Our packing lines move small flat packs from one conveyor to another by hand, and we want to automate this.
We need a four-axis SCARA robot on its own floor stand, complete with vacuum gripper, camera and lights.

1. Volume is 1,000 stations a year, at a middle price.
2. Reach is 650 mm. Payload is 6 kg, gripper included.
3. Each cycle carries six packs of up to 250 g. They lie in three columns 126 mm apart, with two packs in each column, 146 mm between centres.
4. Each pack is held at two points and can be taken or released singly. A pack not being handled stays at least 8 mm higher than one that is.
5. The rate is 15 cycles a minute, with moves of up to 600 mm along the front and a quarter turn of the group.
6. The group's centre may lie anywhere in a strip 600 mm long, 150 to 350 mm in front of the stand and central to it. Pack tops are 1,050 mm above the floor, and the gripper must rise 150 mm from there.
7. Packs are placed within 1 mm.
8. A second lane, also with pack tops at 1,050 mm, runs behind the stand with its centre 140 mm from the rear edge. A camera looks straight down on it from at least 600 mm, with light from both sides.
9. Frame and feet fit a floor area of 1,800 x 550 mm, not counting coiled supply leads. The whole station weighs under 320 kg.
10. Our trucks have forks 150 mm wide and 50 mm thick, set up to 1,000 mm apart. The floor takes M20 anchors and is uneven by up to 15 mm.
11. A separate controller gives 200 V three-phase motor power and 24 V. Its power and signal plugs must not be interchangeable. Air is at 0.5 MPa.
12. The gripper must not sink when power fails.
13. The station works indoors, in a dry, guarded cell.

The designer's answer:

**Where the arm has to go**

I put the shoulder axis (J1) 121 mm behind the front edge of the robot's pad. The group's centre then lies 271 to 471 mm ahead of the axis and up to 300 mm to either side. The far corner is √(300² + 471²) = 558 mm away, inside the 650 mm reach.

The near edge decides how the reach is split. Links of 450 and 200 mm, folded to 150°, come no nearer than 294 mm, so they miss the 271 mm position. Links of 350 and 300 mm come in to 175 mm, and I take those. With the elbow always bent the same way, J1 works from about -95° to +5° and J2 from -62° to -132°.

**What a four-second cycle asks of the joints**

I allow 0.9 s for each swing and 0.25 s for each of four vertical moves. That makes 2.8 s and leaves 1.2 s for vacuum and settling. I estimate 11 kg for the outer arm with its drives, and 8 kg for shaft, hose and full payload.

| Axis | Needed | Available |
|---|---|---|
| J1, 98° on a diagonal swing | 5 kg m² x 8.5 rad/s² = 42 N m at the start; about 28 N m effective over the cycle | 39 rated, 98 peak |
| J2, in mid-swing | 0.35 m x 3.8 kg m x (3.8 rad/s)² = 19 N m centrifugal + 7 N m to slow down = 26 N m; less than half of that effective over the cycle | 25 rated, 56 peak |
| J3, lift | 8 kg x (9.8 + 10) m/s² + 50 N for rotating parts = 210 N at the start; 78 N to hold | 180 rated, 540 peak |
| J4, quarter turn in 0.5 s | 0.062 kg m² x 25 rad/s² = 1.6 N m | 3.3 rated, 10 peak |

**Shoulder and elbow: strain wave units**

A belt drive on J1 would need a last pulley of 42 N m / 360 N = 117 mm radius for a 20 mm belt. That is 233 mm across, wider than the base's 140 mm body, and it needs another stage before it. A 50:1 strain wave set fits inside the shoulder.

Each joint is a closed unit of motor, gear set and crossed roller bearing, built on the bench. J1 uses size 25 and 600 W, J2 size 20 and 400 W. The J2 unit hangs upside down from the outer arm into a pocket in the inner arm, so the two reducers overlap in height and the arms stay low.

**One shaft that lifts and turns**

A lift carriage with a separate turning motor would put that motor's mass on the lift. I use a hollow 20 mm ball screw spline with two driven nuts, and both motors stay in the arm.

- The screw nut has a 40 mm lead and a 2:1 belt. At 6,000 rpm the shaft moves 2,000 mm/s. At peak torque the belt pulls 1.92 N m / 14.3 mm = 134 N, of 160 N allowed.
- The spline nut is driven through a 5:1 gearhead and an 18 to 42 tooth belt. At 10 N m this belt pulls 10 / 0.0334 = 299 N, of 360 N.

The lift motor must follow whenever J4 turns, or the height changes. A 40 mm lead runs back under load, so the lift has a brake. J4 needs one too, because the shaft could otherwise screw itself down through the held screw nut.

**Six packs, twelve cups**

A single vacuum circuit can't release one pack and keep the others. Each pack therefore gets its own ejector, two 20 mm cups and a guided cylinder with 10 mm stroke. At half an atmosphere a cup holds 314 mm² x 0.05 MPa = 16 N. Two hold 31 N, against 0.25 kg x 20 m/s² = 5 N.

Ejectors and filters ride on a tray beside the robot, and the valves stand on the stand's top. Twenty-four 4 mm tubes run to the gripper in one sleeve, held off the turning shaft by a swivelling arm.

**A stand that hardly twists**

The robot stands forward of the rear beam. At full reach its weight puts about 194 N m of twist on the top, half to each side. Beside each cut-out the 25 mm plate is 207 mm wide and 351 mm long. Alone it would twist there by 97 N m x 351 mm / (80 GPa x 1.0 x 10⁶ mm⁴) = 0.43 mrad, and the tool, 0.89 m out, would sink 0.4 mm. A closed 150 x 50 x 4 beam welded beneath adds 1.9 x 10⁶ mm⁴ and brings this to about 0.13 mm, and taught positions take up most of that.

The two cut-outs save 351 x 223 x 25 mm of steel each, 31 kg together. Without them the station would weigh about 316 kg, too near the limit. The robot's seat is skimmed flat after welding.

**Castings, sheet and bar at 1,000 a year**

- Base, inner arm and outer frame are sand-cast A356. The first two are hollow, which takes a sand core, and the volume doesn't carry die-casting tools. Seats are milled, and the outside is drafted 1.5°.
- The cover is moulded in ABS, because its curved shape repeats 1,000 times a year.
- The stand is S235 tube and plate, sawn or plasma-cut, then welded and powder coated.
- Gear housings and output flanges are turned C45. Motor flanges and nut pulleys are turned 6061.
- Brackets, panels and tray are laser-cut and folded.

Motors, gear sets, bearings, screw spline, belts, pneumatics other than the filter block, camera and lights are bought.

**Stops, and what stands in the arm's way**

The inner arm meets the camera post at about +68.5° and the tray at about -121°. J1 is therefore limited to +68° and -120° by the controller's two-channel monitor.

The mechanical stop acts at ±148.5°. It protects the robot before post and tray are fitted. A soft steel ring flattens against a block on the base and limits the force to an estimated 11 kN. That puts 26 kN equivalent on the output bearing, whose static rating is 29.5 kN, so the ring's crush force has to be measured before release.

J2 has a sleeved pin in a track, meant for jogging speed; its load there has still to be worked out. J3 has collars and bumpers 2 mm beyond its stroke.

**Leads through two moving joints**

Power enters by an M40 socket and signals by an M25, so the plugs can't be swapped. J1's leads go straight into the base. The others rise through one conduit to a bracket on the outer arm, gripped by a grommet at each end. An earth bar in the cable box gives each conductor its own terminal.

**Building and servicing it**

The stand is welded, skimmed, drilled and coated. Then come base, stop block, J1 unit and cable box. The arms are joined on the J2 unit and lowered on together. Drives, shaft, harness and cover follow, then gripper, post and tray.

The tray has an open slot, so it slides off past the wired conduit. Battery cells are changed from outside the rear panel. Belts are tensioned by slots in the motor plates.

**Check against the brief**

| Need | Verdict |
|---|---|
| 1,000 a year, middle price | processes suit the volume; not costed, which must be done before release |
| Reach 650 mm | met: 350 + 300 |
| Payload 6 kg | drives suffice by calculation; to be tested. Six packs leave 6 - 6 x 0.25 = 4.5 kg for the gripper, which has to be weighed |
| Six packs, two points each, singly | met: six channels, twelve cups, in columns 126 mm apart with 146 mm between the two packs |
| 8 mm clear of neighbours | met: 10 mm |
| 15 cycles a minute | 2.8 s of motion in 4 s; to be tested |
| Front strip | reach met: 558 mm at the far corner. With the gripper's long side along the stand, the cups clear the pad by 20 mm at the near edge, and their bent air tubes by about 7 mm. Missed there for a group turned a quarter, which overlaps the pad by 6 mm; the gripper can turn only with its centre 200 mm or more from the pad. Before release the motion program must bring such a group in and out at picking height, under the pad's edge, and the air tubes' clearance there and the time this takes from the 1.2 s have to be tested; the model doesn't contain this motion yet |
| Heights 1,050 to 1,200 mm | met: cup lips travel from 1,008 to 1,218 mm |
| Placing within 1 mm | to be tested |
| Camera | met: 139 mm behind the edge, lens 736 mm above the packs (at least 600), a light on each side |
| Floor area | met: about 1,600 x 460 mm, of 1,800 x 550 |
| Under 320 kg | estimated 285 kg; to be weighed |
| Forks | met: openings 172 x 67 mm for forks of 150 x 50, 896 mm between centres (at most 1,000); the coiled air hoses hang before the left opening and must be tied aside first |
| Anchors and levelling | met: 22 mm holes, about 31 mm of adjustment for 15 mm of unevenness |
| Supplies and plugs | plugs and air met; the controller must also give 5 V for the encoders and have the two-channel monitor for J1. The brief promises neither, so the buyer has to be asked. The camera's 48 V over Ethernet comes from an injector that is packed with the station and runs on the controller's 24 V; the model's parts don't include the injector yet |
| No sinking | brakes on J3 and J4; to be tested |
| Dry, guarded cell | met; the robot isn't sealed against water |

Weak spots that I still have to mend:

- No mechanical stop protects post and tray. Only the monitor does, with about 2 mm left at the post. The work needs only -95° to +5°, so J1's limits should come in. They have to be worked out together with the gripper's paths, because J1's limits alone don't keep the gripper off the stand: with J2 at -34° and the lift as drawn, a cylinder and its cup bar meet the top plate's front edge at about J1 = -9°, before they reach the beam stub under it. The model doesn't have these limits yet.
- J2's pin doesn't take a runaway. After a hard blow, pin, track and gear need inspection. This stays open: pin and track must be made stronger, or the monitor must also slow J2 near its ends.
- A full J1 crash also presses on the conduit, which must then be inspected. Its end on the cable box has to move out of the arm's way.
- At the bottom of the stroke the hose arm clears the cover only in front of the shaft. The hose and the motion program have to keep it there. That isn't enough for release: a longer shaft must carry the arm over the cover's hump, or a guide on the outer arm must hold it in front.

design.py (build123d, millimetres) builds the pieces and their assembly, and ends with product, the parts list, where each made piece names the folder of its shop programs. Its other words: bodies: what moves as one, the first standing still; joins: how the copies of a body hold; joints: a tree, each at 0 in the pose drawn; stops: copies that meet at the end of a range; couples: gears, screws, belts and cables; cables: drawn only; order: each copy with the way it comes from, and how far; show: about six seconds of the product at work; stands: false if it is held, hung or bolted down; mounted: what a wall, door or bench holds; yearly: how many are made in a year; spec: the ratings, loads, sizes and flows of such a product; drives: what moves each axis; tools: tool points with their payload; unit: two parts of one bought reducer or screw. Part 1 of 5:

FILE: design.py
"""Four-axis SCARA robot, 650 mm reach and 6 kg payload, on a welded stand with a twelve-cup vacuum gripper."""

import math
from functools import cache
from typing import NamedTuple

from build123d import *


UP, DOWN, EAST, WEST, NORTH, SOUTH = (0, 0, 1), (0, 0, -1), (1, 0, 0), (-1, 0, 0), (0, 1, 0), (0, -1, 0)
STANDING = (Align.CENTER, Align.CENTER, Align.MIN)
OVER = Rot(180, 0, 0)
PITCH = {3: 0.5, 4: 0.7, 5: 0.8, 6: 1, 8: 1.25, 10: 1.5, 12: 1.75, 16: 2}  # ISO metric coarse
CLEAR = {3: 3.4, 4: 4.5, 5: 5.5, 6: 6.6, 8: 9, 10: 11}  # ISO 273 medium
TAP_RUN_OUT = 3  # pitches drilled beyond a blind thread
REAM_RUN_OUT = 1  # drilled beyond a blind reamed hole
DRILL_POINT = math.tan(math.radians(31))  # length of a 118 degree point for each mm of radius
FIT = 0.04  # clearance of a pilot, off the shaft
GEAR_FIT = 0.02  # that of the pilots which centre a strain wave set
SLIP = 0.02  # a dowel's hole is F7 in the part that comes off it
PIN_D, PIN_L, DOWEL_D, DOWEL_L = 4, 10, 8, 20
TIGHT = 0.02  # interference of a press fit
LEAD_IN = 0.5
DRAFT = 1.5
LEAN = math.tan(math.radians(DRAFT))
ALUMINIUM_BEND = 1.5  # inner radius of a bend in thick 5052, in thicknesses
STOCK = 2.5  # machining allowance on the castings


class Drilling(NamedTuple):
    """A hole from its mouth. kind: plain, tap or ream. sink: (d, depth) of a counterbore, or (d,) of a countersink."""
    at: tuple
    d: float
    depth: float
    kind: str = "plain"
    along: tuple = DOWN
    blind: bool = False
    sink: tuple = ()


def pattern(points, *sizes, **options):
    return [Drilling(tuple(p), *sizes, **options) for p in points]


def polar(r, angle, z, x=0):
    return (x + r * math.cos(math.radians(angle)), r * math.sin(math.radians(angle)), z)


def bolt_circle(d, count, z, start=0, x=0):
    return [polar(d / 2, start + 360 * k / count, z, x) for k in range(count)]


def grid(xs, ys, zs):
    return [(x, y, z) for x in xs for y in ys for z in zs]


def both(size, middle=0):
    return (middle - size, middle + size)


def row(count, pitch, middle=0):
    return [middle + (k - (count - 1) / 2) * pitch for k in range(count)]


def toward(frame, way):
    return tuple(round(v, 6) for v in (frame * Pos(way)).position - frame.position)


def point(frame, at):
    return tuple(round(v, 4) for v in (frame * Pos(at)).position)


def moved(frame, holes):
    return [hole._replace(at=point(frame, hole.at), along=toward(frame, hole.along)) for hole in holes]


# ---------------------------------------------------------------- Axes. The robot's heights count from the stand's top.
LINK_1, LINK_2 = 350, 300
J1_Y = -122
J1_ANGLE, J2_ANGLE, SWIVEL_ANGLE = -71.5, -34, -65
J1_RANGE, J2_RANGE, J4_RANGE = 148, 150, 720  # of the bare robot
J1_LIMITS = (-120, 68)  # all that J1 can do on this station, from the tray to the camera post
STROKE, RISE = 210, 86  # whole lift, and what is left of it upward
OVERRUN, OVERTRAVEL = 0.5, 2  # from the ends of the ranges to the stops: degrees of J1 and J2, mm of J3
SCREW_LEAD = 40
GEAR_RATIO, GEARHEAD_RATIO = 50, 5

# ---------------------------------------------------------------- Stand
TOP_Z = 1210
TOP_L, TOP_W, TOP_T = 1524, 430, 25
BAY_X, BAY_Y = (190, 541), 8  # the two cut-outs of the top plate
PAD_W, PAD_Y = 290, -243
PAD_PLAY, PAD_R, PAD_CUT = 3, 5, 1  # the robot's seat on the pad is milled flat after welding
LEG, LEG_X, LEG_Y = 75, 698, 153
TUBE_WALL, TUBE_R = 4, 8
FOOT_L, FOOT_W, FOOT_T = 154, 104, 20
FOOT_X, FOOT_Y = 721, 163
LEG_L = TOP_Z - TOP_T - FOOT_T
SPAN = 2 * LEG_X - LEG
END_TUBE_L, END_TUBE_H, END_TUBE_Z = 2 * LEG_Y - LEG, 150, 255
RAIL, RAIL_Z = 65, 195
BEAM_W, BEAM_H, STUB_L = 150, 50, 118
POCKET_W, POCKET_H, POCKET_L, POCKET_X, POCKET_MITRE = 180, 75, 290, 448, 45
GUSSET_W, GUSSET_H, GUSSET_T, GUSSET_TIP = 118, 215, 20, 8
RIB_L, RIB_H, RIB_T, RIB_Y, RIB_CHAMFER = 1484, 80, 20, 88, 45
LEVELLING_TAP = pattern([(55, 32, FOOT_T)], 12, FOOT_T, "tap")
ANCHOR_AT, ANCHOR_D = (55, -21), 22  # for the floor's M20 anchors
LIFTING_TAPS = pattern(grid(both(LEG_X), both(LEG_Y), [0]), 16, TOP_T, "tap")
VENT_D = 6  # lets the gas out of a tube that is welded shut

# ---------------------------------------------------------------- Post, camera and lights
POST, POST_L, POST_Y, POST_TIES, POST_BACK_TIES = 80, 675, 160, (150, 410, 640), (650,)
SLOT_PITCH, SLOT_W, SLOT_LIP, SLOT_DEEP, SLOT_ROOM = 40, 8, 4.5, 12.5, 20  # 40 series profile, slot 8
ANGLE, ANGLE_T, ANGLE_HOLES = 72, 7, (24, 56)
CAMERA_Y, CAMERA_Z, CAMERA_W, CAMERA_L, CAMERA_H = 194, 622, 46, 34, 44
CAMERA_PLATE_Z, CAMERA_PLATE_H, CAMERA_PLATE_T, CAMERA_PLATE_SCREWS = 642, 60, 5, both(18)
CAMERA_PLATE_END, CAMERA_PLATE_R, CAMERA_PLATE_BEND = -36, 26, 3  # its rounded end, and its bend's radius in thicknesses
CAMERA_SCREWS, CAMERA_PLUG, CAMERA_PLUG_H = grid(both(9), [-CAMERA_L / 2], [14]), (CAMERA_W / 2, 0, 8), 8
LENS_D, LENS_L = 42, 24
LENS_MOUNT, LENS_PITCH = Drilling((0, 0, -CAMERA_H / 2), 25.4, 5, along=UP), 0.794  # C mount, 1-32 UN
LIGHT_L, LIGHT_W, LIGHT_H, LIGHT_X, LIGHT_Y, LIGHT_Z = 305, 64, 32, 62, 165, 578
LIGHT_SCREWS = grid(both(18), both(135), [0])
LIGHT_PLUGS, LIGHT_PLUG_H = grid([LIGHT_W / 2], both(88), [-LIGHT_H / 2]), 10
SHELF_T, SHELF_W, SHELF_Y, SHELF_DROP, SHELF_SCREW_Z = 5, 98, (-48, 335), 42, -26

# ---------------------------------------------------------------- Pneumatics and connector blocks
CHANNELS = 6
VALVE_AT, VALVE_PITCH, VALVE_BASE_H = (-592, -10), 16, 34
VALVE_SCREWS = [(35, 57), (-35, -57)]
VALVE_PORTS, VALVE_SUPPLY = grid([59], row(CHANNELS, VALVE_PITCH), (10, 24)), (64, 55, 17)
BUS_TRUNK, BUS_NETWORK, BUS_POWER = (60, -90, 22), (60, -90, 52), (56, -72, 37)
TRAY_X, TRAY_Y, TRAY_Z, TRAY_T = (-355, -122), (-82, 80), 175, 5
TRAY_BACK, TRAY_FRONT, TRAY_CORNER_R = 72, 55, 20
TRAY_FRONT_L, TRAY_FRONT_TOP, TRAY_FRONT_LOW = 76, 30, 30  # the front flange slopes up with the hose
TONGUE_X, TONGUE_W = -98, 120  # the floor reaches on over the cable box
TRAY_SLOT_W = 46  # open toward the robot, so that the tray slides on and off past the wired conduit
TRAY_SCREWS = grid((-152, -108), both(50), [0])
EJECTOR_PITCH, EJECTOR_W, EJECTOR_L, EJECTOR_H, EJECTOR_Z = 32, 28, 92, 112, 160
EJECTOR_XS = row(CHANNELS, EJECTOR_PITCH, -222)
EJECTOR_SCREWS, EJECTOR_FITTING_H, SWITCH_Y, SWITCH_Z = (50, 74), 24, 54, (26, 80)
DISTRIBUTOR, DISTRIBUTOR_X, DISTRIBUTOR_Z, DISTRIBUTOR_SCREWS = (18, 64, 34), -334, 212, both(9)
DISTRIBUTOR_PORTS = grid([-DISTRIBUTOR[0] / 2 - 10], row(3, 17, 36), both(8))
DISTRIBUTOR_INLET = (0, 46, -DISTRIBUTOR[2] / 2 - 14)
DOME_Z = (332, 346, 356, 362, 358, 342)  # the crests of the tubes over each ejector
FILTER_AT, FILTER_BLOCK = (-250, 16), (160, 50, 20)
FILTERS = grid(row(CHANNELS, 24), both(16), [FILTER_BLOCK[2]])
FILTER_SCREWS, FILTER_H, FILTER_PORT_Z, PUSH_IN_L = both(74), 42, 7, 16.7
# Twelve separate passages, each from a filter on top to a cup's tube at the side
FILTER_TAPS = pattern(FILTERS, 6, 10, "tap", blind=True)
FILTER_PORTS = [Drilling((x, math.copysign(FILTER_BLOCK[1] / 2, y), FILTER_PORT_Z), 5, 6, "tap", SOUTH if y > 0 else NORTH, True)
                for x, y, _ in FILTERS]
FILTER_FIXING = pattern(grid(FILTER_SCREWS, [0], [0]), 5, 11, "tap", UP, True)
RIB_BLOCK, RIB_BLOCK_X, RIB_BLOCK_Z = (150, 46, 30), -222, 56
RAIL_BLOCK, RAIL_BLOCK_X = (250, 60, 36), 15
BLOCK_SCREW_IN, RIB_SCREW, RAIL_SCREW = 7, 5, 4
RIB_PORTS = grid(row(CHANNELS, 22), [-11], [RIB_BLOCK[2] / 2]) + grid(row(2, 22, 44), [11], [RIB_BLOCK[2] / 2])  # ejectors; lights
TRUNK_AT = (-22, 11, RIB_BLOCK[2] / 2 + 12)  # plug of the rib block's trunk, which brings 24 V and the fieldbus
RIB_CAPS, RIB_CAP_D, RIB_CAP_L = grid([RIB_BLOCK[0] / 2], both(11), [0]), 14, 6  # capped sockets that pass both on
RAIL_PORTS = grid(row(5, 44), both(15), [RAIL_BLOCK[2] / 2])
PLUG_H = 26
RIB_TAPS = pattern(grid(both(RIB_BLOCK[0] / 2 - BLOCK_SCREW_IN, RIB_BLOCK_X), [RIB_BLOCK_Z], [0]), RIB_SCREW, RIB_T, "tap", UP)
RAIL_TAPS = pattern(grid(both(RAIL_BLOCK[0] / 2 - BLOCK_SCREW_IN, RAIL_BLOCK_X), [-RAIL / 2], [0]), RAIL_SCREW, TUBE_WALL, "tap", NORTH)


# ---------------------------------------------------------------- Motors and gear units
class Motor(NamedTuple):
    """An AC servo motor: flange face on z = 0, shaft along +z."""
    side: float
    bolts: float
    screw: int
    pilot: float
    flange: float
    length: float
    journal: float
    shoulder: float
    shaft: float
    shaft_l: float
    key: float = 0
    brake: float = 0
    encoder: float = 24


class Gear(NamedTuple):
    """A strain wave set with its bolted crossed roller bearing: motor face on z = 0, output toward +z."""
    spline_d: float
    spline_w: float
    spline_bolts: float
    teeth_d: float
    cup_l: float
    boss_d: float
    boss_t: float
    boss_bore: float
    boss_bolts: float
    hub_d: float
    spline_screw: int
    cup_screw: int
    bearing_bore: float
    bearing_d: float
    rollers_d: float
    inner_bolts: float
    outer_bolts: float
    screw: int
    sink: tuple
    bearing_z: float
    output_d: float
    o_ring: float
    holding_l: int
    zero_angle: float
    motor: Motor


J1_MOTOR = Motor(60, 70, 5, 50, 7, 105, 15, 14, 11, 28.5, key=4)
J2_MOTOR = Motor(60, 70, 5, 50, 7, 72, 15, 14, 9, 26, key=3)
J3_MOTOR = Motor(60, 70, 5, 50, 7, 56, 15, 3.5, 11, 24, key=4, brake=28)
J4_MOTOR = Motor(40, 46, 3, 30, 5, 48, 10, 3.5, 8, 20, brake=16, encoder=18)
PILOT_H, MOTOR_BEARING_W, PLUG_X, PLUG_Y = 3, 7, 30, 7
J1_GEAR = Gear(85, 10, 75, 63.5, 21.8, 40, 5.3, 20, 30, 25, 4, 6,  # size 25
               55, 120, 85, 65, 105, 5, (9.5, 5.4), 51, 78, 92, holding_l=50, zero_angle=270, motor=J1_MOTOR)
J2_GEAR = Gear(70, 7.5, 62, 50.8, 21.3, 32, 4.3, 16, 24, 21, 3, 5,  # size 20
               35, 95, 66, 45, 83, 4, (8, 4.4), 48, 58, 73, holding_l=45, zero_angle=0, motor=J2_MOTOR)
SPLINE_Z, FLANGE_T, BEARING_W, OUTPUT_T, CLAMP_T, END_WASHER_T = 19, 22, 15, 4, 2, 1.5
SPLINE_SCREWS, GEAR_SCREWS, GEAR_SCREW_START = 12, 8, 22.5
BEARING_LIP, BEARING_LIP_H = 2, 4  # the housing's rim that centres the output bearing on the circular spline
CUP_ROOM = 1.5  # under the open end of the flexspline
ZERO_HOLE_Z = 31  # at a joint's zero a 4 mm gauge pin passes through the arm into the gear housing
SEAL_D, SEAL_W = 26, 7  # ISO 6194 seal 15 x 26 x 7
CORD, GROOVE_W, GROOVE_DEEP = 1.5, 2, 1.2
HOUSING_SLOT_L = 4.5  # its pilot centres the gear housing, so its dowel stands in a slot
MOTOR_WAY, MOTOR_WAY_R = 64, 7  # the square opening that a motor passes through
GEARHEAD_L, GEARHEAD_BOLTS, GEARHEAD_PILOT, GEARHEAD_FLANGE = 42, 50, 35, 5


def output_z(gear):
    return gear.bearing_z + BEARING_W + OUTPUT_T


def cup_z(gear):
    return SPLINE_Z + gear.spline_w + gear.cup_l


def spigot_groove(gear):
    """Root diameter and the two flanks of the O-ring groove that seals the output flange in the bearing's bore."""
    return gear.bearing_bore - 2 * GROOVE_DEEP, both(GROOVE_W / 2, gear.bearing_z + BEARING_W / 2)


def gear_bolts(gear, z):
    return bolt_circle(gear.outer_bolts, GEAR_SCREWS, z, GEAR_SCREW_START)


def holding_bolts(gear, z):
    """The two screws of the bearing's outer ring that keep the unit shut."""
    return gear_bolts(gear, z)[::GEAR_SCREWS // 2]


def mounting_bolts(gear, z):
    """The six that go on into the casting."""
    return [at for at in gear_bolts(gear, z) if at not in holding_bolts(gear, z)]


def unit_pin(gear, z=0):
    """Where one dowel through the motor flange clocks casting, flange and gear housing to each other."""
    return [polar(gear.outer_bolts / 2, 0, z)]


def output_pin(gear):
    """Where a dowel clocks the arm on the output flange."""
    return [polar(gear.inner_bolts / 2, GEAR_SCREW_START, output_z(gear))]


def unit_pin_hole(gear):
    return pattern(unit_pin(gear), PIN_D + SLIP, PIN_L / 2 + 0.5, "ream", blind=True, sink=(PIN_D + 1,))


def output_pin_hole(gear):
    return pattern(output_pin(gear), PIN_D + SLIP, PIN_L - OUTPUT_T + 0.5, "ream", UP, True)


# ---------------------------------------------------------------- Stops of J1 and J2
# J1: under the inner arm a cast lug has a soft steel ring on either flank, all in a rubber cup; an anvil on the base meets them.
# The rubber takes a slow touch. In a runaway one ring flattens, which limits the force; cup and rings are then renewed.
# At 350 MPa a ring gives way at 7.8 kN. With 6 kg at full speed and reach it takes 177 J in 20.4 of its 23 mm,
# ending at 11 kN: 26 kN equivalent on the output bearing, whose static rating is 29.5.
RING_D, RING_WALL, RING_L, RING_PLAY = 35, 6, 9, 0.1
STOP_LUG_W, STOP_LUG_H, STOP_LUG_R, STOP_ROOT_R = 12, 10.5, 3, 2
BUFFER_WALL, BUFFER_FLOOR, BUFFER_H = 2, 1.5, 10
RING_Y = (STOP_LUG_W + RING_D) / 2 + RING_PLAY
STOP_T, ANVIL_R = 12, 3


class Stop(NamedTuple):
    """x: from the joint's axis to the lug. meets: the joint's angle at the first touch. crush: the degrees that a runaway goes on."""
    x: float
    meets: float
    crush: float
    flank: float


J1_STOP = Stop(115, J1_RANGE + OVERRUN, 11, flank=26)
# J2: inside the elbow a pin with a urethane sleeve hangs from the outer frame, and runs in a track round the inner arm's pocket.
# The track's ends stop it at jogging speed; after a harder blow pin, track and gear are inspected.
ELBOW_PIN_X, ELBOW_PIN_L, SLEEVE_D, SLEEVE_L, ELBOW_TRACK_W, ELBOW_TRACK_DEEP = 54.5, 24, 12, 10, 14, 8
ELBOW_TRACK_ANGLE = J2_RANGE + OVERRUN - math.degrees((ELBOW_TRACK_W - SLEEVE_D) / 2 / ELBOW_PIN_X)


# ---------------------------------------------------------------- Base
BASE_L, BASE_W, BASE_FLANGE = 180, 192, 16
FOOT_Z, FLANGE_Z = -PAD_CUT, BASE_FLANGE - PAD_CUT
BASE_R, BASE_WALL, BASE_BACK_WALL = 70, 8, 12
SHOULDER_Z, DECK_D, DECK_Z, J1_SEAT_Z, CEILING_Z = 158, 128, 167, 165, 149
BASE_BOLTS = pattern(grid(both(75), both(82), [FLANGE_Z]), CLEAR[10], BASE_FLANGE, sink=(18, 2))
BASE_DOWELS = pattern(grid([0], both(86), [FOOT_Z]), DOWEL_D + SLIP, BASE_FLANGE, "ream", UP, sink=(DOWEL_D + 1,))
DOWEL_SLOT_L = 9  # the second dowel's hole is a slot
J1_PLACE, STOP_PLACE = Pos(0, 0, J1_SEAT_Z) * Rot(0, 0, 180), Pos(0, 0, SHOULDER_Z) * Rot(0, 0, 180)
DECK_TAPS = moved(J1_PLACE, pattern(mounting_bolts(J1_GEAR, 0), 5, 10.5, "tap", blind=True))
DECK_PIN_HOLE = moved(J1_PLACE, unit_pin_hole(J1_GEAR))
STOP_X, STOP_FOOT_W, STOP_FOOT_ANGLE, STOP_NOTCH_D = 79, 25, 42, 43  # the stop block's foot curves round the deck
STOP_DOWEL_D, STOP_DOWEL_L, STOP_DOWEL_DEEP, STOP_DOWEL_ANGLES = 10, 30, 20, both(33)
STOP_BOSS_X, STOP_BOSS_Y, STOP_BOSS_Z = -53, 30, 130  # the room's corners are filled under these dowels
STOP_SCREW_X = 82  # in the middle of the base's back wall
STOP_SCREW_HOLE = pattern([(STOP_SCREW_X, 0, STOP_T)], CLEAR[8], STOP_T, sink=(14, 8.2))
STOP_DOWEL_HOLES = pattern([polar(STOP_X, a, STOP_T) for a in STOP_DOWEL_ANGLES], STOP_DOWEL_D + SLIP, STOP_T, "ream")
STOP_TAPS = moved(STOP_PLACE, pattern([(STOP_SCREW_X, 0, 0)], 8, 19, "tap", blind=True))
STOP_DOWEL_SEATS = moved(STOP_PLACE, pattern([polar(STOP_X, a, 0) for a in STOP_DOWEL_ANGLES], STOP_DOWEL_D - TIGHT, STOP_DOWEL_DEEP,
                                             "ream", blind=True))
BOTTOM_L, BOTTOM_W, BOTTOM_R, BOTTOM_X, BOTTOM_T, BOTTOM_Z = 156, 154, 30, -6, 4, FOOT_Z + 4.5
BOTTOM_TAPS = pattern(grid([-45], both(69), [BOTTOM_Z]) + grid([46], both(58), [BOTTOM_Z]), 4, 7.2, "tap", UP, True)
WINDOW_W, WINDOW_H, WINDOW_R, WINDOW_Z = 70, 96, 10, 76  # cable way from the box into the base
BOX_X, BOX_W, BOX_Z, SHEET = (-165, -BASE_L / 2), 140, (6, 157), 2
BOX_TAPS = pattern(grid([BOX_X[1]], both(46), (34, 136)), 5, 8, "tap", EAST, True)
PANEL_LIP, PANEL_GAP = 22, 0.5
PANEL_SCREWS = [Drilling((BOX_X[0] + 14, side * (BOX_W / 2 - SHEET), z), 4, SHEET, along=(0, -side, 0)) for side in (-1, 1)
                for z in (26, 140)]
CLINCH = {4: (5.4, 7.9), 5: (6.4, 8.7)}  # self-clinching nuts: shank and body
CLINCH_HOLES = pattern([(x, y, BOX_Z[1]) for x, y, _ in TRAY_SCREWS], CLINCH[5][0], SHEET)
CONDUIT_X = -141
BASE_EARTH_TAP, EARTH_AT = pattern([(BOX_X[1], -46, 92)], 4, 8, "tap", EAST, True), (-50, 40)
EARTH_WASHER_T, EARTH_LUG_T, EARTH_LUG_END = 0.5, 0.75, (17, 0, 1.65)
EARTH_GRIP = EARTH_WASHER_T + EARTH_LUG_T
EARTH_BAR, EARTH_BAR_Z, EARTH_BAR_SCREWS, EARTH_WAYS = (90, 10, 8), 20, both(39), row(8, 8.5)  # a terminal for each conductor
EARTH_BAR_TAPS = pattern(grid([BOX_X[1]], EARTH_BAR_SCREWS, [EARTH_BAR_Z]), 4, 7.5, "tap", EAST, True)
GROMMET_T = 10
LEAD_WAYS = pattern(bolt_circle(18, 9, GROMMET_T), 3.8, GROMMET_T) + pattern(grid([0], both(2.5), [GROMMET_T]), 2.8, GROMMET_T)


class Fitting(NamedTuple):
    """A panel fitting: head above z = 0, threaded tail below, held by a lock nut."""
    thread: float
    pitch: float
    flats: float
    head_d: float
    head_l: float
    tail: float
    bore: float
    poles: int = 0


CONDUIT_END = Fitting(32, 1.5, 36, 36, 34, 10, 26)
BOX_CONDUIT_END = CONDUIT_END._replace(head_l=12)  # low, so that the inner arm passes over it
POWER_SOCKET = Fitting(40, 1.5, 46, 42, 28, 10, 33, 13)  # another shell than the signal socket's: the plugs can't be swapped
ROBOT_SOCKET = Fitting(25, 1.5, 29, 26, 24, 10, 19, 24)
USER_SOCKET = Fitting(16, 1.5, 19, 16, 13, 9, 11, 12)
AIR_UNION = Fitting(12, 1, 14, 12, 14, 12, 4.2)
BUTTON = Fitting(12, 1, 14, 9, 7, 14, 0)
LOCK_NUT_T, FITTING_PLAY = 4, 0.4
POWER_AT, SIGNAL_AT, USER_AT, AIR_AT = (-14, 38), (36, 42), (0, 76), [(-24, 76), (24, 76)]  # y, z on the rear panel
BATTERY, BATTERY_LID, BATTERY_AT, BATTERY_SCREWS = (58, 40, 66), 36, (-39, 117), both(26)  # for four LR6 cells, 14.5 x 50.5
BOARD_L, BOARD_W, BOARD_T, BOARD_HOLES, STANDOFF_L, STANDOFF_D = 64, 26, 1.6, both(27), 8, 4.2
BATTERY_BOARD_AT, BRAKE_BOARD_Z = (46, 118), 338
BATTERY_PLUGS, BRAKE_PLUGS, BOARD_PLUG_H = [(16, -6), (-9, -6)], [(15, -6), (0, -6), (-12, -6), (15, 6)], 7

# ---------------------------------------------------------------- Inner arm
INNER_PLAN = [(-71, 0), (-62, 35), (-35, 62), (0, 71), (40, 66), (90, 56), (150, 49), (200, 49), (260, 55), (310, 63), (350, 66), (383, 57),
              (407, 33), (416, 0)]
INNER_TOP = [(-80, 246, 0), (60, 246, 0), (92, 237, -0.3), (130, 229, -0.13), (200, 223, -0.05), (270, 221, 0),
             (430, 221, 0)]  # x, z, slope
INNER_LOW, INNER_PARTING, INNER_HIGH, ELBOW_Z = 172, 200, 246, 221
# The beam's hollow flares with the outside toward the shoulder, so that the walls stay even
INNER_ROOM = [(30, 112, 181, 232), (65, 102, 180, 232), (90, 88, 180, 226), (150, 82, 180, 219), (220, 82, 180, 214),
              (290, 78, 180, 207), (330, 76, 180, 207)]  # x, width, z, z
J1_POCKET_D, J2_POCKET_D, OUTPUT_RECESS = 130, 105, 2
ELBOW_BOSS_D, ELBOW_BOSS_Z = (106, 120), 155
J2_SEAT_Z = 234
J2_PLACE = Pos(0, 0, J2_SEAT_Z) * Rot(0, 0, 90) * OVER
J1_OUT_Z, J2_OUT_Z = J1_SEAT_Z + output_z(J1_GEAR), J2_SEAT_Z - output_z(J2_GEAR)
J1_OUT_HOLES = pattern(bolt_circle(J1_GEAR.inner_bolts, GEAR_SCREWS, INNER_HIGH), CLEAR[5], INNER_HIGH - J1_OUT_Z, sink=(11, 6.4))
J2_OUT_HOLES = pattern(bolt_circle(J2_GEAR.inner_bolts, GEAR_SCREWS, ELBOW_BOSS_Z, x=LINK_1), CLEAR[4], J2_OUT_Z - ELBOW_BOSS_Z, along=UP,
                       sink=(10, 5.2))
J1_OUT_PIN_HOLE, J2_OUT_PIN_HOLE = moved(J1_PLACE, output_pin_hole(J1_GEAR)), moved(Pos(LINK_1, 0, 0) * J2_PLACE, output_pin_hole(J2_GEAR))
ZERO_HOLES = [Drilling((0, 72, J1_SEAT_Z + ZERO_HOLE_Z), PIN_D, 9, "ream", SOUTH),
              Drilling((LINK_1, 67, J2_SEAT_Z - ZERO_HOLE_Z), PIN_D, 16, "ream", SOUTH)]
SHOULDER_CAP_D, SHOULDER_CAP_T = 118, 1  # it covers the J1 output's screws
SHOULDER_CAP_TAPS = pattern(bolt_circle(104, 4, INNER_HIGH, 45), 4, INNER_HIGH - J1_OUT_Z + OUTPUT_RECESS, "tap")
# Holes that hold the casting on the mill: two under the shoulder's cap, and two in dimples under the elbow
DIMPLE_D, DIMPLE_Z = 16, ELBOW_BOSS_Z + 6
ARM_FIXTURE_HOLES = pattern(grid([-18], both(46), [INNER_HIGH]), CLEAR[6], INNER_HIGH - J1_OUT_Z + OUTPUT_RECESS)
ELBOW_FIXTURE_HOLES = pattern(grid(both(39, LINK_1), [0], [DIMPLE_Z]), CLEAR[6], J2_OUT_Z + OUTPUT_RECESS - DIMPLE_Z, along=UP)

# ---------------------------------------------------------------- Outer arm
OUTER_PLAN = [(-66, 0), (-57, 33), (-33, 57), (0, 66), (50, 70), (110, 72), (160, 71), (210, 68), (260, 64), (305, 59), (334, 53),
              (349, 42), (354, 22), (356, 0)]
# The cover's two creases, at each point of the plan: one falls from the back, one rises from the nose, and they overlap along the side.
REAR_CREASE_Z = [346, 346, 345, 343, 340, 335, 331, 326, 320, 313, 308, 306, 305, 305]
REAR_CREASE_W = [3.5, 3.5, 3.5, 3.5, 3.3, 2.9, 2.2, 0.6, 0.1, 0.1, 0.1, 0.1, 0.1, 0.1]
NOSE_CREASE_Z = [356, 356, 358, 360, 362, 362, 359, 354, 346, 337, 330, 327, 326, 326]
NOSE_CREASE_W = [0.3, 0.3, 0.3, 0.3, 0.5, 1.8, 2.6, 3, 3, 3, 3, 3, 3, 3]
NOSE_CREASE_H = [8, 8, 8, 8, 7, 4, 3, 3, 3, 3, 3, 3, 3, 3]
CREASE_H, CREASE_LAP = 3, 1.5
FLANK_Z = (315, 385, 455)  # over the rear crease the flanks curve inward, by FLANK_IN at the last of these heights
FLANK_IN = [10, 12, 16, 18, 18, 17, 18, 22, 26, 25, 19, 15, 14, 14]
CROWN = [(-80, 374, 11), (-20, 404, 11), (30, 428, 11), (70, 440, 11), (120, 443, 11), (170, 437, 15), (220, 418, 23), (270, 390, 26),
         (320, 363, 22), (370, 333, 14)]  # x, z, camber
COVER_EDGE_R, COVER_WALL = 18, 2.5
COVER_SLOT_X, COVER_SLOT_W = 132, 60
WELL_D, WELL_WALL, WELL_Z = 41, 2, 356  # the shaft rises out of a well in the crown
FRAME_LOW, NOSE_LOW, FRAME_PARTING, SEAM_Z = 239, 226, 245, 262  # the underside falls from the elbow's axis to the nose
BELLY_SLOPE = (FRAME_LOW - NOSE_LOW) / OUTER_PLAN[-1][0]
FRAME_BOSS_D, FRAME_BOSS_Z = 128, 224
NOSE_BOSS_D, NOSE_BOSS_Z = (54, 70), 204
CHANNEL_X, CHANNEL_IN, CHANNEL_OUT, CHANNEL_STEP_X = 52, 35, 50, 118  # the two walls that carry the drives
J4_WALL_Z, TOWER_Z, TOWER_D, NUT_SEAT_Z = 294, 311, 75, 258
# The seats are those of the compact catalogue series of 20 mm ball screw splines: 48 bodies, 64 flanges, 39.5 and 36 pilots.
NUT_D, NUT_FLANGE_D, NUT_FLANGE_T, NUT_BOLTS, NUT_SCREWS, NUT_WAY_D = 48, 64, 6, 56, 6, 47
SPLINE_NUT_Z, SPLINE_NUT_D, SPLINE_NUT_BOLTS, SPLINE_RING_Z = (213, 272), 36, 30, 239
ADAPTER_D, ADAPTER_T, ADAPTER_SPIGOT = 96, 12, 3
SCREW_SEAT_Z = TOWER_Z + ADAPTER_T
SCREW_NUT_Z, SCREW_NUT_D, SCREW_NUT_BOLTS = (304, 349), 39.5, 31
CAP_Z, CAP_FLANGE_T, CAP_H, BUMPER_D, BUMPER_T = SCREW_SEAT_Z + NUT_FLANGE_T, 3, 29, 36, 8
BELT_PITCH, J3_BELT_W, J4_BELT_W, BELT_BACK, BELT_LAND = 5, 9, 20, 1.17, 0.57  # HTD 5M: good for 160 and 360 N
BELT_TOOTH = [(0.58, 1.94), (1.07, 1.61), (1.44, 0.97), (1.75, 0)]
TOOTH_GAP_R, TOOTH_GAP_DEEP, TOOTH_FLARE, TOOTH_TIP_R = 1.55, 2.16, 6, 0.45  # the groove of an HTD 5M pulley
MOTOR_TEETH, J3_TEETH, J4_TEETH, J3_BELT_TEETH, J4_BELT_TEETH = 18, 36, 42, 84, 116
J3_CENTRES, J4_CENTRES, J3_BELT_Z, J4_BELT_Z = 141.78, 214.15, 300, 280.5
J3_X, J4_X = LINK_2 - J3_CENTRES, LINK_2 - J4_CENTRES
J3_PULLEY_T, J4_PULLEY_T, PULLEY_RECESS, PULLEY_BORE, PULLEY_SINK_D, PULLEY_GRIP = 13, 23, 3, 21, 7.5, 5.6
MOTOR_PLATE_T, MOTOR_PLATE_W, WALL_Y, TENSION = 5, 100, 42.5, 4
J3_PLATE_L, J4_PLATE_L = 68, 54
J3_HUB_H, J4_HUB_H = 6, 3  # the motor pulleys' hubs bring both flanges, and so the belts, out below the plates
J3_PLATE_TAPS = pattern(grid(both(22, J3_X), both(WALL_Y), [TOWER_Z]), 4, 9, "tap", blind=True)
J4_PLATE_TAPS = pattern(grid(both(16, J4_X), both(WALL_Y), [J4_WALL_Z]), 4, 9, "tap", blind=True)
TOWER_TAPS = pattern([polar(43, a, TOWER_Z, LINK_2) for a in (-100, -50, 0, 50, 100)], 4, 10, "tap", blind=True)
NUT_SEAT_TAPS = pattern(bolt_circle(NUT_BOLTS, NUT_SCREWS, NUT_SEAT_Z, x=LINK_2), 4, 12, "tap", blind=True)
J2_SEAT_TAPS = moved(J2_PLACE, pattern(mounting_bolts(J2_GEAR, 0), 4, 13, "tap", blind=True))
J2_SEAT_PIN_HOLE = moved(J2_PLACE, unit_pin_hole(J2_GEAR))
FIXTURE_HOLES = [Drilling(at, CLEAR[6], FRAME_PARTING - FRAME_LOW + math.ceil(at[0] * BELLY_SLOPE) + 1)
                 for at in grid((136, 235), both(22), [FRAME_PARTING])]  # hold the casting on the mill
ELBOW_PIN_SEAT = pattern([(ELBOW_PIN_X, 0, FRAME_BOSS_Z)], DOWEL_D - TIGHT, ELBOW_PIN_L - SLEEVE_L, "ream", UP, True,
                         (DOWEL_D + 1,))
BRACKET_TAPS = pattern(grid([-42], both(19.5), [SEAM_Z]), 5, 9.5, "tap", blind=True)
FRAME_EARTH_TAPS = pattern(grid([4], both(46), [SEAM_Z]), 4, 8, "tap", blind=True)  # one for each lead
LUG_XS, LUG_L, LUG_H, COVER_SCREW_Z = (25, 222), 16, 13, 269  # the cover's side screws
BRACKET_W, BRACKET_T = 56, 4
BRACKET_LINE = [(-33, SEAM_Z + BRACKET_T / 2), (-55, SEAM_Z + BRACKET_T / 2), (-55, 382), (48, 431),
                (154, 431)]  # middle of the sheet: x, z
BRACKET_BACK, BRACKET_TOP = BRACKET_LINE[1][0] - BRACKET_T / 2, BRACKET_LINE[-1][1] + BRACKET_T / 2
BRACKET_SLOPE = math.degrees(math.atan2(BRACKET_LINE[3][1] - BRACKET_LINE[2][1], BRACKET_LINE[3][0] - BRACKET_LINE[2][0]))
CONDUIT_SEAT = Pos(BRACKET_LINE[2][0], 0, BRACKET_LINE[2][1]) * Rot(0, -BRACKET_SLOPE, 0) * Pos(56, 0, BRACKET_T / 2)
ARM_USER_AT = (120, 0)  # its wires drop into the gap between the J3 and J4 motors
ARM_AIR_AT, BUTTON_AT = [(106, -18), (106, 18)], (61, -18)
BRACKET_EARTH_TAP = pattern([(BRACKET_BACK + BRACKET_T, 0, 294)], 4, BRACKET_T, "tap", WEST)
CROWN_TAP = pattern([(145, 0, BRACKET_TOP)], 3, BRACKET_T, "tap")
CROWN_SEAT_T = 3

# ---------------------------------------------------------------- Shaft, hose arm and gripper
SHAFT_D, SHAFT_BORE, SHAFT_NECK = 20, 14, 18  # the upper collar lies in a neck, so that it can't slip
TRACK_R, TRACK_DEEP, TRACKS, TRACK_START = 1.6, 1, 3, 60
LOWER_COLLAR_D, UPPER_COLLAR_D, LOWER_COLLAR_H, UPPER_COLLAR_H = 45, 36, 12, 18
LOWER_COLLAR_Z = SPLINE_NUT_Z[0] - RISE - OVERTRAVEL - BUMPER_T - LOWER_COLLAR_H
UPPER_COLLAR_Z = CAP_Z + CAP_H + BUMPER_T + OVERTRAVEL + STROKE - RISE
SWIVEL_Z, SWIVEL_D, SWIVEL_W = UPPER_COLLAR_Z + UPPER_COLLAR_H + 6, 32, 7  # bearing 6804
SWIVEL_SEAT_D = SWIVEL_D - 0.025  # N7
CIRCLIP_D, CIRCLIP_T, GROOVE_PLAY = 19, 1.2, 0.1  # DIN 471
HOSE_ARM_L, HOSE_ARM_W, HOSE_ARM_T, HOSE_ARM_EYE, HOSE_ARM_HOLE, HOSE_ARM_R = 104, 28, 10, 44, 28, 12
HOSE_ARM_END = Pos(HOSE_ARM_L, 0, HOSE_ARM_T / 2)
KEEPER_HOLE, KEEPER_D, KEEPER_T = 3.2, 9, 0.8  # two ISO 7093 washers under the eye lap the bearing's outer ring
KEEPER_TAPS = pattern(bolt_circle((SWIVEL_D + HOSE_ARM_EYE) / 2, 2, 0), 3, HOSE_ARM_T, "tap", UP)
UPRIGHT_H, UPRIGHT_T, UPRIGHT_SLOT_Z, HOSE_D = 48, 4, 29, 36
HOSE_START, HOSE_END = (-310, -58, 198), (58, -56, 66)  # on the tray, and over the gripper
UPRIGHT_SCREWS = both(7)
HOSE_ARM_TAPS = moved(HOSE_ARM_END, pattern(grid([0], UPRIGHT_SCREWS, [0]), 4, 10, "tap", WEST, True))
HUB, HUB_H, HUB_R, HUB_EDGE_R, SLIT = 65, 66, 3, 2, 2
HUB_FOOT, HUB_HINGE_X = 24, -14  # a cross slit over the bolted foot leaves the two jaws free to close
HUB_Z = LOWER_COLLAR_Z - HUB_H
SHAFT_Z = (HUB_Z, SWIVEL_Z + 12)  # its end stands on the gripper plate
FLAT_Z, FLAT_L, FLAT_DEEP, FLAT_ANGLE = 14, 8, 1, 90  # a set screw in a closed flat clocks the hub and keeps it on
HUB_SET_TAP = pattern([(0, HUB / 2, FLAT_Z)], 6, (HUB - SHAFT_D) / 2 + 1, "tap", SOUTH, sink=(CLEAR[6], 10))
HUB_PINS = pattern(grid([0], both(24), [0]), PIN_D - TIGHT, PIN_L / 2, "ream", UP, True)
PIN_SLOT_L = 6  # in the gripper plate the second pin's hole is a slot
HUB_CLAMP_HOLES = pattern(grid([19], [HUB / 2], (36, 55)), CLEAR[6], HUB / 2, along=SOUTH, blind=True, sink=(11, 14))
HUB_CLAMP_TAPS = pattern([(h.at[0], -HUB / 2, h.at[2]) for h in HUB_CLAMP_HOLES], 6, HUB / 2, "tap", NORTH)
HUB_TAPS = pattern(grid(both(22), both(22), [0]), 6, 12, "tap", UP, True)
ROW_PITCH, UNIT_Y, SPINE_W, BAR_W, BAR_L, GRIPPER_T = 126, 73, 70, 30, 212, 10
HOSE_BRACKET_W, HOSE_BRACKET_H, HOSE_BRACKET_T, HOSE_BRACKET_FOOT = 45, 60, 3, 20
HOSE_BRACKET_TAPS = pattern(grid(both(12, HOSE_END[0]), [-22], [GRIPPER_T]), 4, GRIPPER_T, "tap")
TUBE_CLIPS = grid(row(3, ROW_PITCH), both(47) + both(98), [HUB_Z])
UNITS = grid(row(3, ROW_PITCH), both(UNIT_Y), [HUB_Z - GRIPPER_T])
CYLINDER, CYLINDER_STROKE, CYLINDER_SCREWS, GUIDE_Y = (26, 58, 40), 10, both(11), 21
SLIDE_Z, SLIDE_T, SLIDE_SCREWS = -51, 8, both(11)
CUP_BAR_T, CUPS, CUP_Z, STEM_H = 5, [(-19, 46), (19, -46)], -17, 34


# ================================================================ Shared features
def core_size(hole):
    """The drill for a hole: a tap's core size, a reamer's size less its stock."""
    if hole.kind == "ream":
        return round(hole.d) - (0.1 if hole.d < 13 else 0.25)
    return round(hole.d - PITCH[hole.d] if hole.kind == "tap" else hole.d, 2)


def drill_depth(hole):
    """How deep the drill's full diameter goes."""
    if not hole.blind:
        return hole.depth + 1
    return hole.depth + (TAP_RUN_OUT * PITCH[hole.d] if hole.kind == "tap" else REAM_RUN_OUT if hole.kind == "ream" else 0)


def drill(*patterns):
    """Cuts holes into the part that is being built. Threads are plain, at their major diameter."""
    cutters = []
    for hole in (hole for holes in patterns for hole in holes):
        r = hole.d / 2
        mouth = [(r, 0)]
        if len(hole.sink) == 2:
            mouth = [(hole.sink[0] / 2, 0), (hole.sink[0] / 2, hole.sink[1]), (r, hole.sink[1])]
        elif hole.sink:
            mouth = [(hole.sink[0] / 2, 0), (r, hole.sink[0] / 2 - r)]
        end = [(r, hole.depth), (0, hole.depth + r * DRILL_POINT * hole.blind)]
        if hole.blind and hole.kind != "plain":
            core, deep = core_size(hole) / 2, drill_depth(hole)
            end = [(r, hole.depth), (core, hole.depth), (core, deep), (0, deep + core * DRILL_POINT)]
        cutters.append(Plane(hole.at, z_dir=hole.along) * turned([(0, -0.3), (mouth[0][0], -0.3), *mouth, *end]))
    add(cutters, mode=Mode.SUBTRACT)


def turned(profile):
    """The solid that a closed outline (radius, z) sweeps about Z."""
    return Solid.revolve(Face(Wire.make_polygon([(r, 0, z) for r, z in profile])), 360, Axis.Z)


def stepped(steps, z, inside=False):
    """The outline (radius, z) of diameters (d, up to z) that follow each other from z, with a lead-in at both ends."""
    points = []
    for d, top in steps:
        points += [(d / 2, z), (d / 2, top)]
        z = top
    (r0, z0), (r1, z1), lead = points[0], points[-1], LEAD_IN if inside else -LEAD_IN
    return [(r0 + lead, z0), (r0, z0 + LEAD_IN), *points[1:-1], (r1, z1 - LEAD_IN), (r1 + lead, z1)]


def lathe_piece(outside, inside, *patterns):
    with BuildPart() as piece:
        with BuildSketch(Plane.XZ):
            Polygon(*outside, *inside[::-1], align=None)
        revolve(axis=Axis.Z)
        if patterns:
            drill(*patterns)
    return piece.part


def ring(bore, d, height):
    with BuildPart() as piece:
        Cylinder(d / 2, height, align=STANDING)
        Hole(bore / 2)
    return piece.part


def block(xs, ys, zs, mode=Mode.ADD):
    """A box between limits, in the part that is being built."""
    with Locations((min(xs), min(ys), min(zs))):
        Box(*(abs(b - a) for a, b in (xs, ys, zs)), align=Align.MIN, mode=mode)


def boss(d, zs, x=0, y=0, mode=Mode.ADD):
    """An upright cylinder between two heights, in the part that is being built."""
    with Locations((x, y, min(zs))):
        Cylinder(d / 2, abs(zs[1] - zs[0]), align=STANDING, mode=mode)


def bore_seat(d, mouth, floor, x=0):
    """An upright seat with a lead-in at its mouth, cut into the part that is being built."""
    inward = math.copysign(LEAD_IN, floor - mouth)
    with Locations((x, 0, 0)):
        add(turned([(0, mouth), (d / 2 + LEAD_IN, mouth), (d / 2, mouth + inward), (d / 2, floor), (0, floor)]), mode=Mode.SUBTRACT)


def dowel_slot(piece, hole, length):
    """The hole of a dowel that only clocks, drawn out radially and given a lead-in, in the piece that is being built."""
    with BuildSketch(Plane(hole.at, x_dir=(*hole.at[:2], 0), z_dir=hole.along)) as slot:
        SlotOverall(length, hole.d)
    extrude(slot.sketch, amount=hole.depth, mode=Mode.SUBTRACT)
    chamfer([e for e in piece.edges() if (e.center() - Vector(hole.at)).length < length / 2 + 0.1], LEAD_IN)


def bent_section(line, t, inner=1):
    """The section of a sheet of thickness t along a line of corners, bent at an inner radius of so many thicknesses."""
    corners, sides = [Vector(p) for p in line], []
    normals = [(b - a).normalized().cross(Vector(UP)) for a, b in zip(corners, corners[1:])]
    for way in both(t / 2):
        here, edges = corners[0] + normals[0] * way, []
        for corner, before, after in zip(corners[1:], normals, normals[1:]):
            radius, half = math.copysign((inner + 0.5) * t, before.cross(after).Z), (before + after).normalized()
            arc = [corner - half * radius / half.dot(before) + normal * (radius + way) for normal in (before, half, after)]
            edges += [Edge.make_line(here, arc[0]), Edge.make_three_point_arc(*arc)]
            here = arc[2]
        sides.append(edges + [Edge.make_line(here, corners[-1] + normals[-1] * way)])
    ends = [Edge.make_line(sides[0][k] @ u, sides[1][k] @ u) for k, u in ((0, 0), (-1, 1))]
    return Face(Wire(sides[0] + sides[1] + ends))

def contour(plan, z, inset):
    """A closed curve through a half plan and its mirror image. z and inset: one number, or one for each point."""
    heights, insets = [v if isinstance(v, list) else [v] * len(plan) for v in (z, inset)]
    knots = [Vector(plan[1][0], -plan[1][1]), *map(Vector, plan), Vector(plan[-2][0], -plan[-2][1])]
    points, run = [], [0]
    for a, p, b, h, i in zip(knots, knots[1:], knots[2:], heights, insets):
        way = ((p - a) / (p - a).length ** 2 + (b - p) / (b - p).length ** 2).normalized()
        points.append(p + Vector(way.Y * i, -way.X * i, h))
        run.append(run[-1] + (b - p).length)
    half = Edge.make_spline(points, [NORTH, SOUTH], parameters=run[:-1], scale=False)
    return Wire([half, half.mirror(Plane.XZ)])


def d_outline(back, x, r, corner, z):
    """A D at height z: round about x, square with eased corners at the back."""
    with BuildSketch() as outline:
        with BuildLine():
            FilletPolyline((x, r), (back, r), (back, -r), (x, -r), radius=corner)
            ThreePointArc((x, -r), (x + r, 0), (x, r))
        make_face()
    return Pos(0, 0, z) * outline.face().outer_wire()


def drafted_d(back, x, r, corner, zs, way=1):
    """A D that narrows upward by the draft (way -1: widens)."""
    lean = way * (zs[1] - zs[0]) * LEAN
    return Solid.make_loft([d_outline(back, x, r, corner, zs[0]), d_outline(back + lean, x, r - lean, corner - lean, zs[1])], ruled=True)


def anvil(stop, start):
    """The corners of a dovetail on +x of a joint's axis. Halfway through a crush, its flank lies parallel to the lug's."""
    turn = 180 - stop.meets
    slope = turn - stop.crush / 2
    centre = Vector(stop.x, -RING_Y).rotate(Axis.Z, turn)
    neck, tip = [centre + Vector(along, -RING_D / 2 - BUFFER_WALL).rotate(Axis.Z, slope) for along in both(stop.flank / 2)]
    half = [(start, neck.Y), (neck.X, neck.Y), (tip.X, tip.Y)]
    return [(x, -y) for x, y in half] + half[::-1]


def facing(part, way):
    """The largest face that looks that way."""
    return max(part.faces(), key=lambda face: face.normal_at().dot(Vector(way)) * face.area)


# ================================================================ Stand
def vent(height, x=0):
    return pattern([(x, 0, -height / 2)], VENT_D, TUBE_WALL, along=UP)


def tube(width, height, length, *patterns):
    with BuildPart() as piece:
        with BuildSketch(Plane.YZ):
            RectangleRounded(width, height, TUBE_R)
            RectangleRounded(width - 2 * TUBE_WALL, height - 2 * TUBE_WALL, TUBE_R - TUBE_WALL, mode=Mode.SUBTRACT)
        extrude(amount=length / 2, both=True)
        if patterns:
            drill(*patterns)
    return piece.part


def make_leg():
    return tube(LEG, LEG, LEG_L)


def make_end_tube():
    return tube(LEG, END_TUBE_H, END_TUBE_L, vent(END_TUBE_H))


def make_rear_rail():
    return tube(RAIL, RAIL, SPAN, vent(RAIL))


def make_front_rail():
    return tube(RAIL, RAIL, SPAN, vent(RAIL), RAIL_TAPS)


def make_top_beam():
    return tube(BEAM_W, BEAM_H, SPAN, vent(BEAM_H))


def make_beam_stub():
    return tube(RAIL, BEAM_H, STUB_L)


def make_fork_pocket():
    with BuildPart() as pocket:
        add(tube(POCKET_W, POCKET_H, POCKET_L + 2 * POCKET_H))
        for side in (-1, 1):
            split(bisect_by=Plane((side * POCKET_L / 2, 0, 0), z_dir=(side, 0, math.tan(math.radians(POCKET_MITRE)))), keep=Keep.BOTTOM)
    return pocket.part


def make_foot():
    with BuildPart() as foot:
        with BuildSketch():
            RectangleRounded(FOOT_L, FOOT_W, 6)
            with Locations(ANCHOR_AT):
                Circle(ANCHOR_D / 2, mode=Mode.SUBTRACT)
        extrude(amount=FOOT_T)
        drill(LEVELLING_TAP)
    return foot.part


def make_gusset():
    with BuildPart() as gusset:
        with BuildSketch():
            Polygon((0, 0), (GUSSET_W, 0), (GUSSET_W, GUSSET_TIP), (GUSSET_TIP, GUSSET_H), (0, GUSSET_H), align=None)
        extrude(amount=GUSSET_T / 2, both=True)
    return gusset.part


def make_rib():
    with BuildPart() as rib:
        with BuildSketch() as outline:
            Rectangle(RIB_L, RIB_H, align=(Align.CENTER, Align.MIN))
            chamfer(outline.vertices().group_by(Axis.Y)[-1], RIB_CHAMFER)
        extrude(amount=RIB_T)
        drill(RIB_TAPS)
    return rib.part


PAD_SEAT = (BASE_L + 2 * PAD_PLAY, BASE_W + 2 * PAD_PLAY)
ROBOT_TAPS = pattern([(h.at[0], h.at[1] + J1_Y, FOOT_Z) for h in BASE_BOLTS], 10, TOP_T - PAD_CUT, "tap")
PAD_DOWEL_SEATS = pattern([h.at for h in BASE_DOWELS], DOWEL_D - TIGHT, DOWEL_L / 2, "ream", blind=True, sink=(DOWEL_D + 1,))
PAD_DOWEL_HOLES = moved(Pos(0, J1_Y), PAD_DOWEL_SEATS)
POST_TAPS = pattern(grid([side * (POST / 2 + x) for side in (-1, 1) for x in ANGLE_HOLES], both(SLOT_PITCH / 2, POST_Y), [0]), 8, TOP_T,
                    "tap")
VALVE_TAPS = pattern([(VALVE_AT[0] + x, VALVE_AT[1] + y, 0) for x, y in VALVE_SCREWS], 5, 9, "tap", blind=True)
TOP_HOLES = LIFTING_TAPS + POST_TAPS + VALVE_TAPS


def make_top_plate():
    front = -TOP_W / 2
    half = [(PAD_W / 2, PAD_Y), (PAD_W / 2, front), (BAY_X[0], front), (BAY_X[0], BAY_Y), (BAY_X[1], BAY_Y), (BAY_X[1], front),
            (TOP_L / 2, front), (TOP_L / 2, -front)]
    with BuildPart() as plate:
        with BuildSketch() as outline:
            Polygon(*half, *[(-x, y) for x, y in half[::-1]], align=None)
            fillet(outline.vertices(), 12)
        extrude(amount=-TOP_T)
        with BuildSketch():
            with Locations((0, J1_Y)):
                RectangleRounded(*PAD_SEAT, PAD_R)
        extrude(amount=-PAD_CUT, mode=Mode.SUBTRACT)
        drill(TOP_HOLES, ROBOT_TAPS, PAD_DOWEL_HOLES)
    return plate.part


# ================================================================ Post and tray
def post_section():
    """Outline and hollow of the slotted profile, as lists of corners."""
    half = POST / 2
    flank = [(SLOT_W / 2, 0), (SLOT_W / 2, SLOT_LIP), (SLOT_ROOM / 2, SLOT_LIP), (SLOT_ROOM / 2, 7), (SLOT_W / 2 + 0.5, SLOT_DEEP)]
    slot = [(-u, deep) for u, deep in flank] + flank[::-1]
    side = [(half, 3 - half), *[(half - deep, y + u) for y in both(SLOT_PITCH / 2) for u, deep in slot], (half, half - 3),
            (half - 0.9, half - 0.9)]
    arm = [(35, -6), (35, 6), (24, 13), (13, 13), (13, 24)]
    quarters = lambda points: [tuple(Vector(p).rotate(Axis.Z, turn))[:2] for turn in (0, 90, 180, 270) for p in points]
    return quarters(side), quarters(arm)


POST_PORT_D = 6.8  # core size of M8


def make_post():
    outline, hollow = post_section()
    with BuildPart() as post:
        with BuildSketch():
            Polygon(*outline, align=None)
            Polygon(*hollow, align=None, mode=Mode.SUBTRACT)
            with GridLocations(SLOT_PITCH, SLOT_PITCH, 2, 2):
                Circle(POST_PORT_D / 2, mode=Mode.SUBTRACT)
        extrude(amount=POST_L)
    return post.part


def make_camera_plate():
    side, end = (POST + CAMERA_PLATE_T) / 2, CAMERA_Y - (CAMERA_L + CAMERA_PLATE_T) / 2
    with BuildPart() as plate:
        section = bent_section([(side, -POST / 2), (side, end), (CAMERA_PLATE_END, end)], CAMERA_PLATE_T, CAMERA_PLATE_BEND)
        extrude(section, amount=CAMERA_PLATE_H / 2, both=True)
        fillet(plate.edges().filter_by(Axis.Y).group_by(Axis.X)[0], CAMERA_PLATE_R)
        drill(pattern(grid([POST / 2], both(SLOT_PITCH / 2), CAMERA_PLATE_SCREWS), CLEAR[8], CAMERA_PLATE_T, along=EAST),
              moved(Pos(0, CAMERA_Y, CAMERA_Z - CAMERA_PLATE_Z), pattern(CAMERA_SCREWS, CLEAR[5], CAMERA_PLATE_T, along=SOUTH)))
    return plate.part


def make_right_light_bracket():
    with BuildPart() as bracket:
        section = bent_section([(SHELF_T / 2, -SHELF_DROP), (SHELF_T / 2, SHELF_T / 2), (SHELF_W / 2, SHELF_T / 2)], SHELF_T,
                               ALUMINIUM_BEND)
        extrude(Plane.XZ * section, amount=POST / 2, both=True)
        with BuildSketch():
            with Locations((4 * SHELF_T, SHELF_Y[0])):
                RectangleRounded(SHELF_W - 4 * SHELF_T, SHELF_Y[1] - SHELF_Y[0], 4, align=Align.MIN)
        extrude(amount=SHELF_T)
        drill(pattern(grid([SHELF_T], both(SLOT_PITCH / 2), [SHELF_SCREW_Z]), CLEAR[8], SHELF_T, along=WEST),
              pattern([(LIGHT_X + x, LIGHT_Y + y, SHELF_T) for x, y, _ in LIGHT_SCREWS], CLEAR[5], SHELF_T))
    return bracket.part


def make_left_light_bracket():
    with BuildPart() as bracket:
        mirror(make_right_light_bracket(), about=Plane.YZ)
    return bracket.part


EJECTOR_HOLES = pattern(grid(EJECTOR_XS, [TRAY_Y[1]], [EJECTOR_Z + z for z in EJECTOR_SCREWS])
                        + grid([DISTRIBUTOR_X], [TRAY_Y[1]], [DISTRIBUTOR_Z + z for z in DISTRIBUTOR_SCREWS]),
                        CLEAR[4], TRAY_T, along=SOUTH)


def make_tray():
    front, back, floor = TRAY_Y[0] + TRAY_T / 2, TRAY_Y[1] - TRAY_T / 2, TRAY_Z + TRAY_T / 2
    top, rim, start = TRAY_Z + TRAY_T, TRAY_Z + TRAY_FRONT, TRAY_X[1] - TRAY_FRONT_L
    with BuildPart() as tray:
        section = bent_section([(front, TRAY_Z + TRAY_FRONT), (front, floor), (back, floor), (back, TRAY_Z + TRAY_BACK)], TRAY_T,
                               ALUMINIUM_BEND)
        extrude(Plane.YZ.offset(TRAY_X[0]) * section, amount=TRAY_X[1] - TRAY_X[0], dir=EAST)
        block((TRAY_X[0], start), (TRAY_Y[0], TRAY_Y[0] + 3 * TRAY_T), (TRAY_Z, rim), Mode.SUBTRACT)
        with BuildSketch(Plane.XZ):
            Polygon((start, TRAY_Z + TRAY_FRONT_LOW), (TRAY_X[1] - TRAY_FRONT_TOP, rim), (start, rim), align=None)
        extrude(amount=-TRAY_Y[0], mode=Mode.SUBTRACT)
        block((TRAY_X[1], TONGUE_X), both(TONGUE_W / 2), (TRAY_Z, top))
        with BuildSketch(Plane.XY.offset(TRAY_Z)):
            SlotCenterPoint((TONGUE_X, 0), (CONDUIT_X, 0), TRAY_SLOT_W)
        extrude(amount=TRAY_T, mode=Mode.SUBTRACT)
        free_end, *_, robot_end = tray.edges().group_by(Axis.X)
        fillet([free_end.sort_by(Axis.Z)[-1], free_end.sort_by(Axis.Y)[0]], TRAY_CORNER_R)
        fillet(robot_end.filter_by(Axis.Z), TRAY_T)
        fillet([e for e in tray.edges().filter_by(Axis.Y) if e.center().X > start + 1 and e.center().Z > rim - 1], 2 * TRAY_T)
        drill(pattern([(x, y, top) for x, y, _ in TRAY_SCREWS] + [(FILTER_AT[0] + x, FILTER_AT[1], top) for x in FILTER_SCREWS], CLEAR[5],
                      TRAY_T), EJECTOR_HOLES)
    return tray.part


def make_filter_block():
    with BuildPart() as manifold:
        Box(*FILTER_BLOCK, align=STANDING)
        drill(FILTER_FIXING, FILTER_TAPS)
        drill(FILTER_PORTS)
    return manifold.part


# ================================================================ Base
def base_blank():
    """The base as cast, without its room: stock on the foot and the deck. A core forms its upright back."""
    back = -BASE_L / 2 - 7
    with BuildPart() as blank:
        with BuildSketch(Plane.XY.offset(FOOT_Z - STOCK)):
            with Locations((BASE_L / 2, 0)):
                RectangleRounded(BASE_L / 2 - back + 4, BASE_W, 12, align=(Align.MAX, Align.CENTER))
        extrude(amount=BASE_FLANGE + STOCK, taper=DRAFT)
        add(drafted_d(back, 0, BASE_R, 18, (FOOT_Z, SHOULDER_Z)))
        flange = next(f for f in blank.faces().filter_by(Plane.XY) if abs(f.center().Z - FLANGE_Z) < 0.01)
        fillet(flange.inner_wires()[0].edges(), 3)
        fillet(blank.faces().sort_by(Axis.Z)[-1].edges(), 1.5)
        with BuildSketch(Plane.XY.offset(SHOULDER_Z)):
            Circle(DECK_D / 2)
        extrude(amount=DECK_Z + STOCK - SHOULDER_Z, taper=DRAFT)
        split(bisect_by=Plane.YZ.offset(-BASE_L / 2))
    return blank.part


def base_room(low):
    """The sand core of the base, from the height low up to the ceiling, with the cable way."""
    grow = (FOOT_Z - low) * LEAN
    with BuildPart() as room:
        add(drafted_d(BASE_BACK_WALL - BASE_L / 2 - grow, 0, BASE_R - BASE_WALL + grow, 20 + grow, (low, CEILING_Z)))
        with BuildSketch(Plane.XY.offset(STOP_BOSS_Z)):
            with Locations(grid([STOP_BOSS_X - BASE_R / 2], both(STOP_BOSS_Y + BASE_R / 2), [0])):
                RectangleRounded(BASE_R, BASE_R, 13)
        extrude(amount=SHOULDER_Z - STOP_BOSS_Z, taper=-DRAFT, mode=Mode.SUBTRACT)
        fillet(room.faces().sort_by(Axis.Z)[-1].edges(), 4)
        with BuildSketch(Plane.YZ.offset(-BASE_L / 2 - 1)):
            with Locations((0, WINDOW_Z)):
                RectangleRounded(WINDOW_W, WINDOW_H, WINDOW_R)
        extrude(amount=2 * BASE_BACK_WALL)
    return room.part
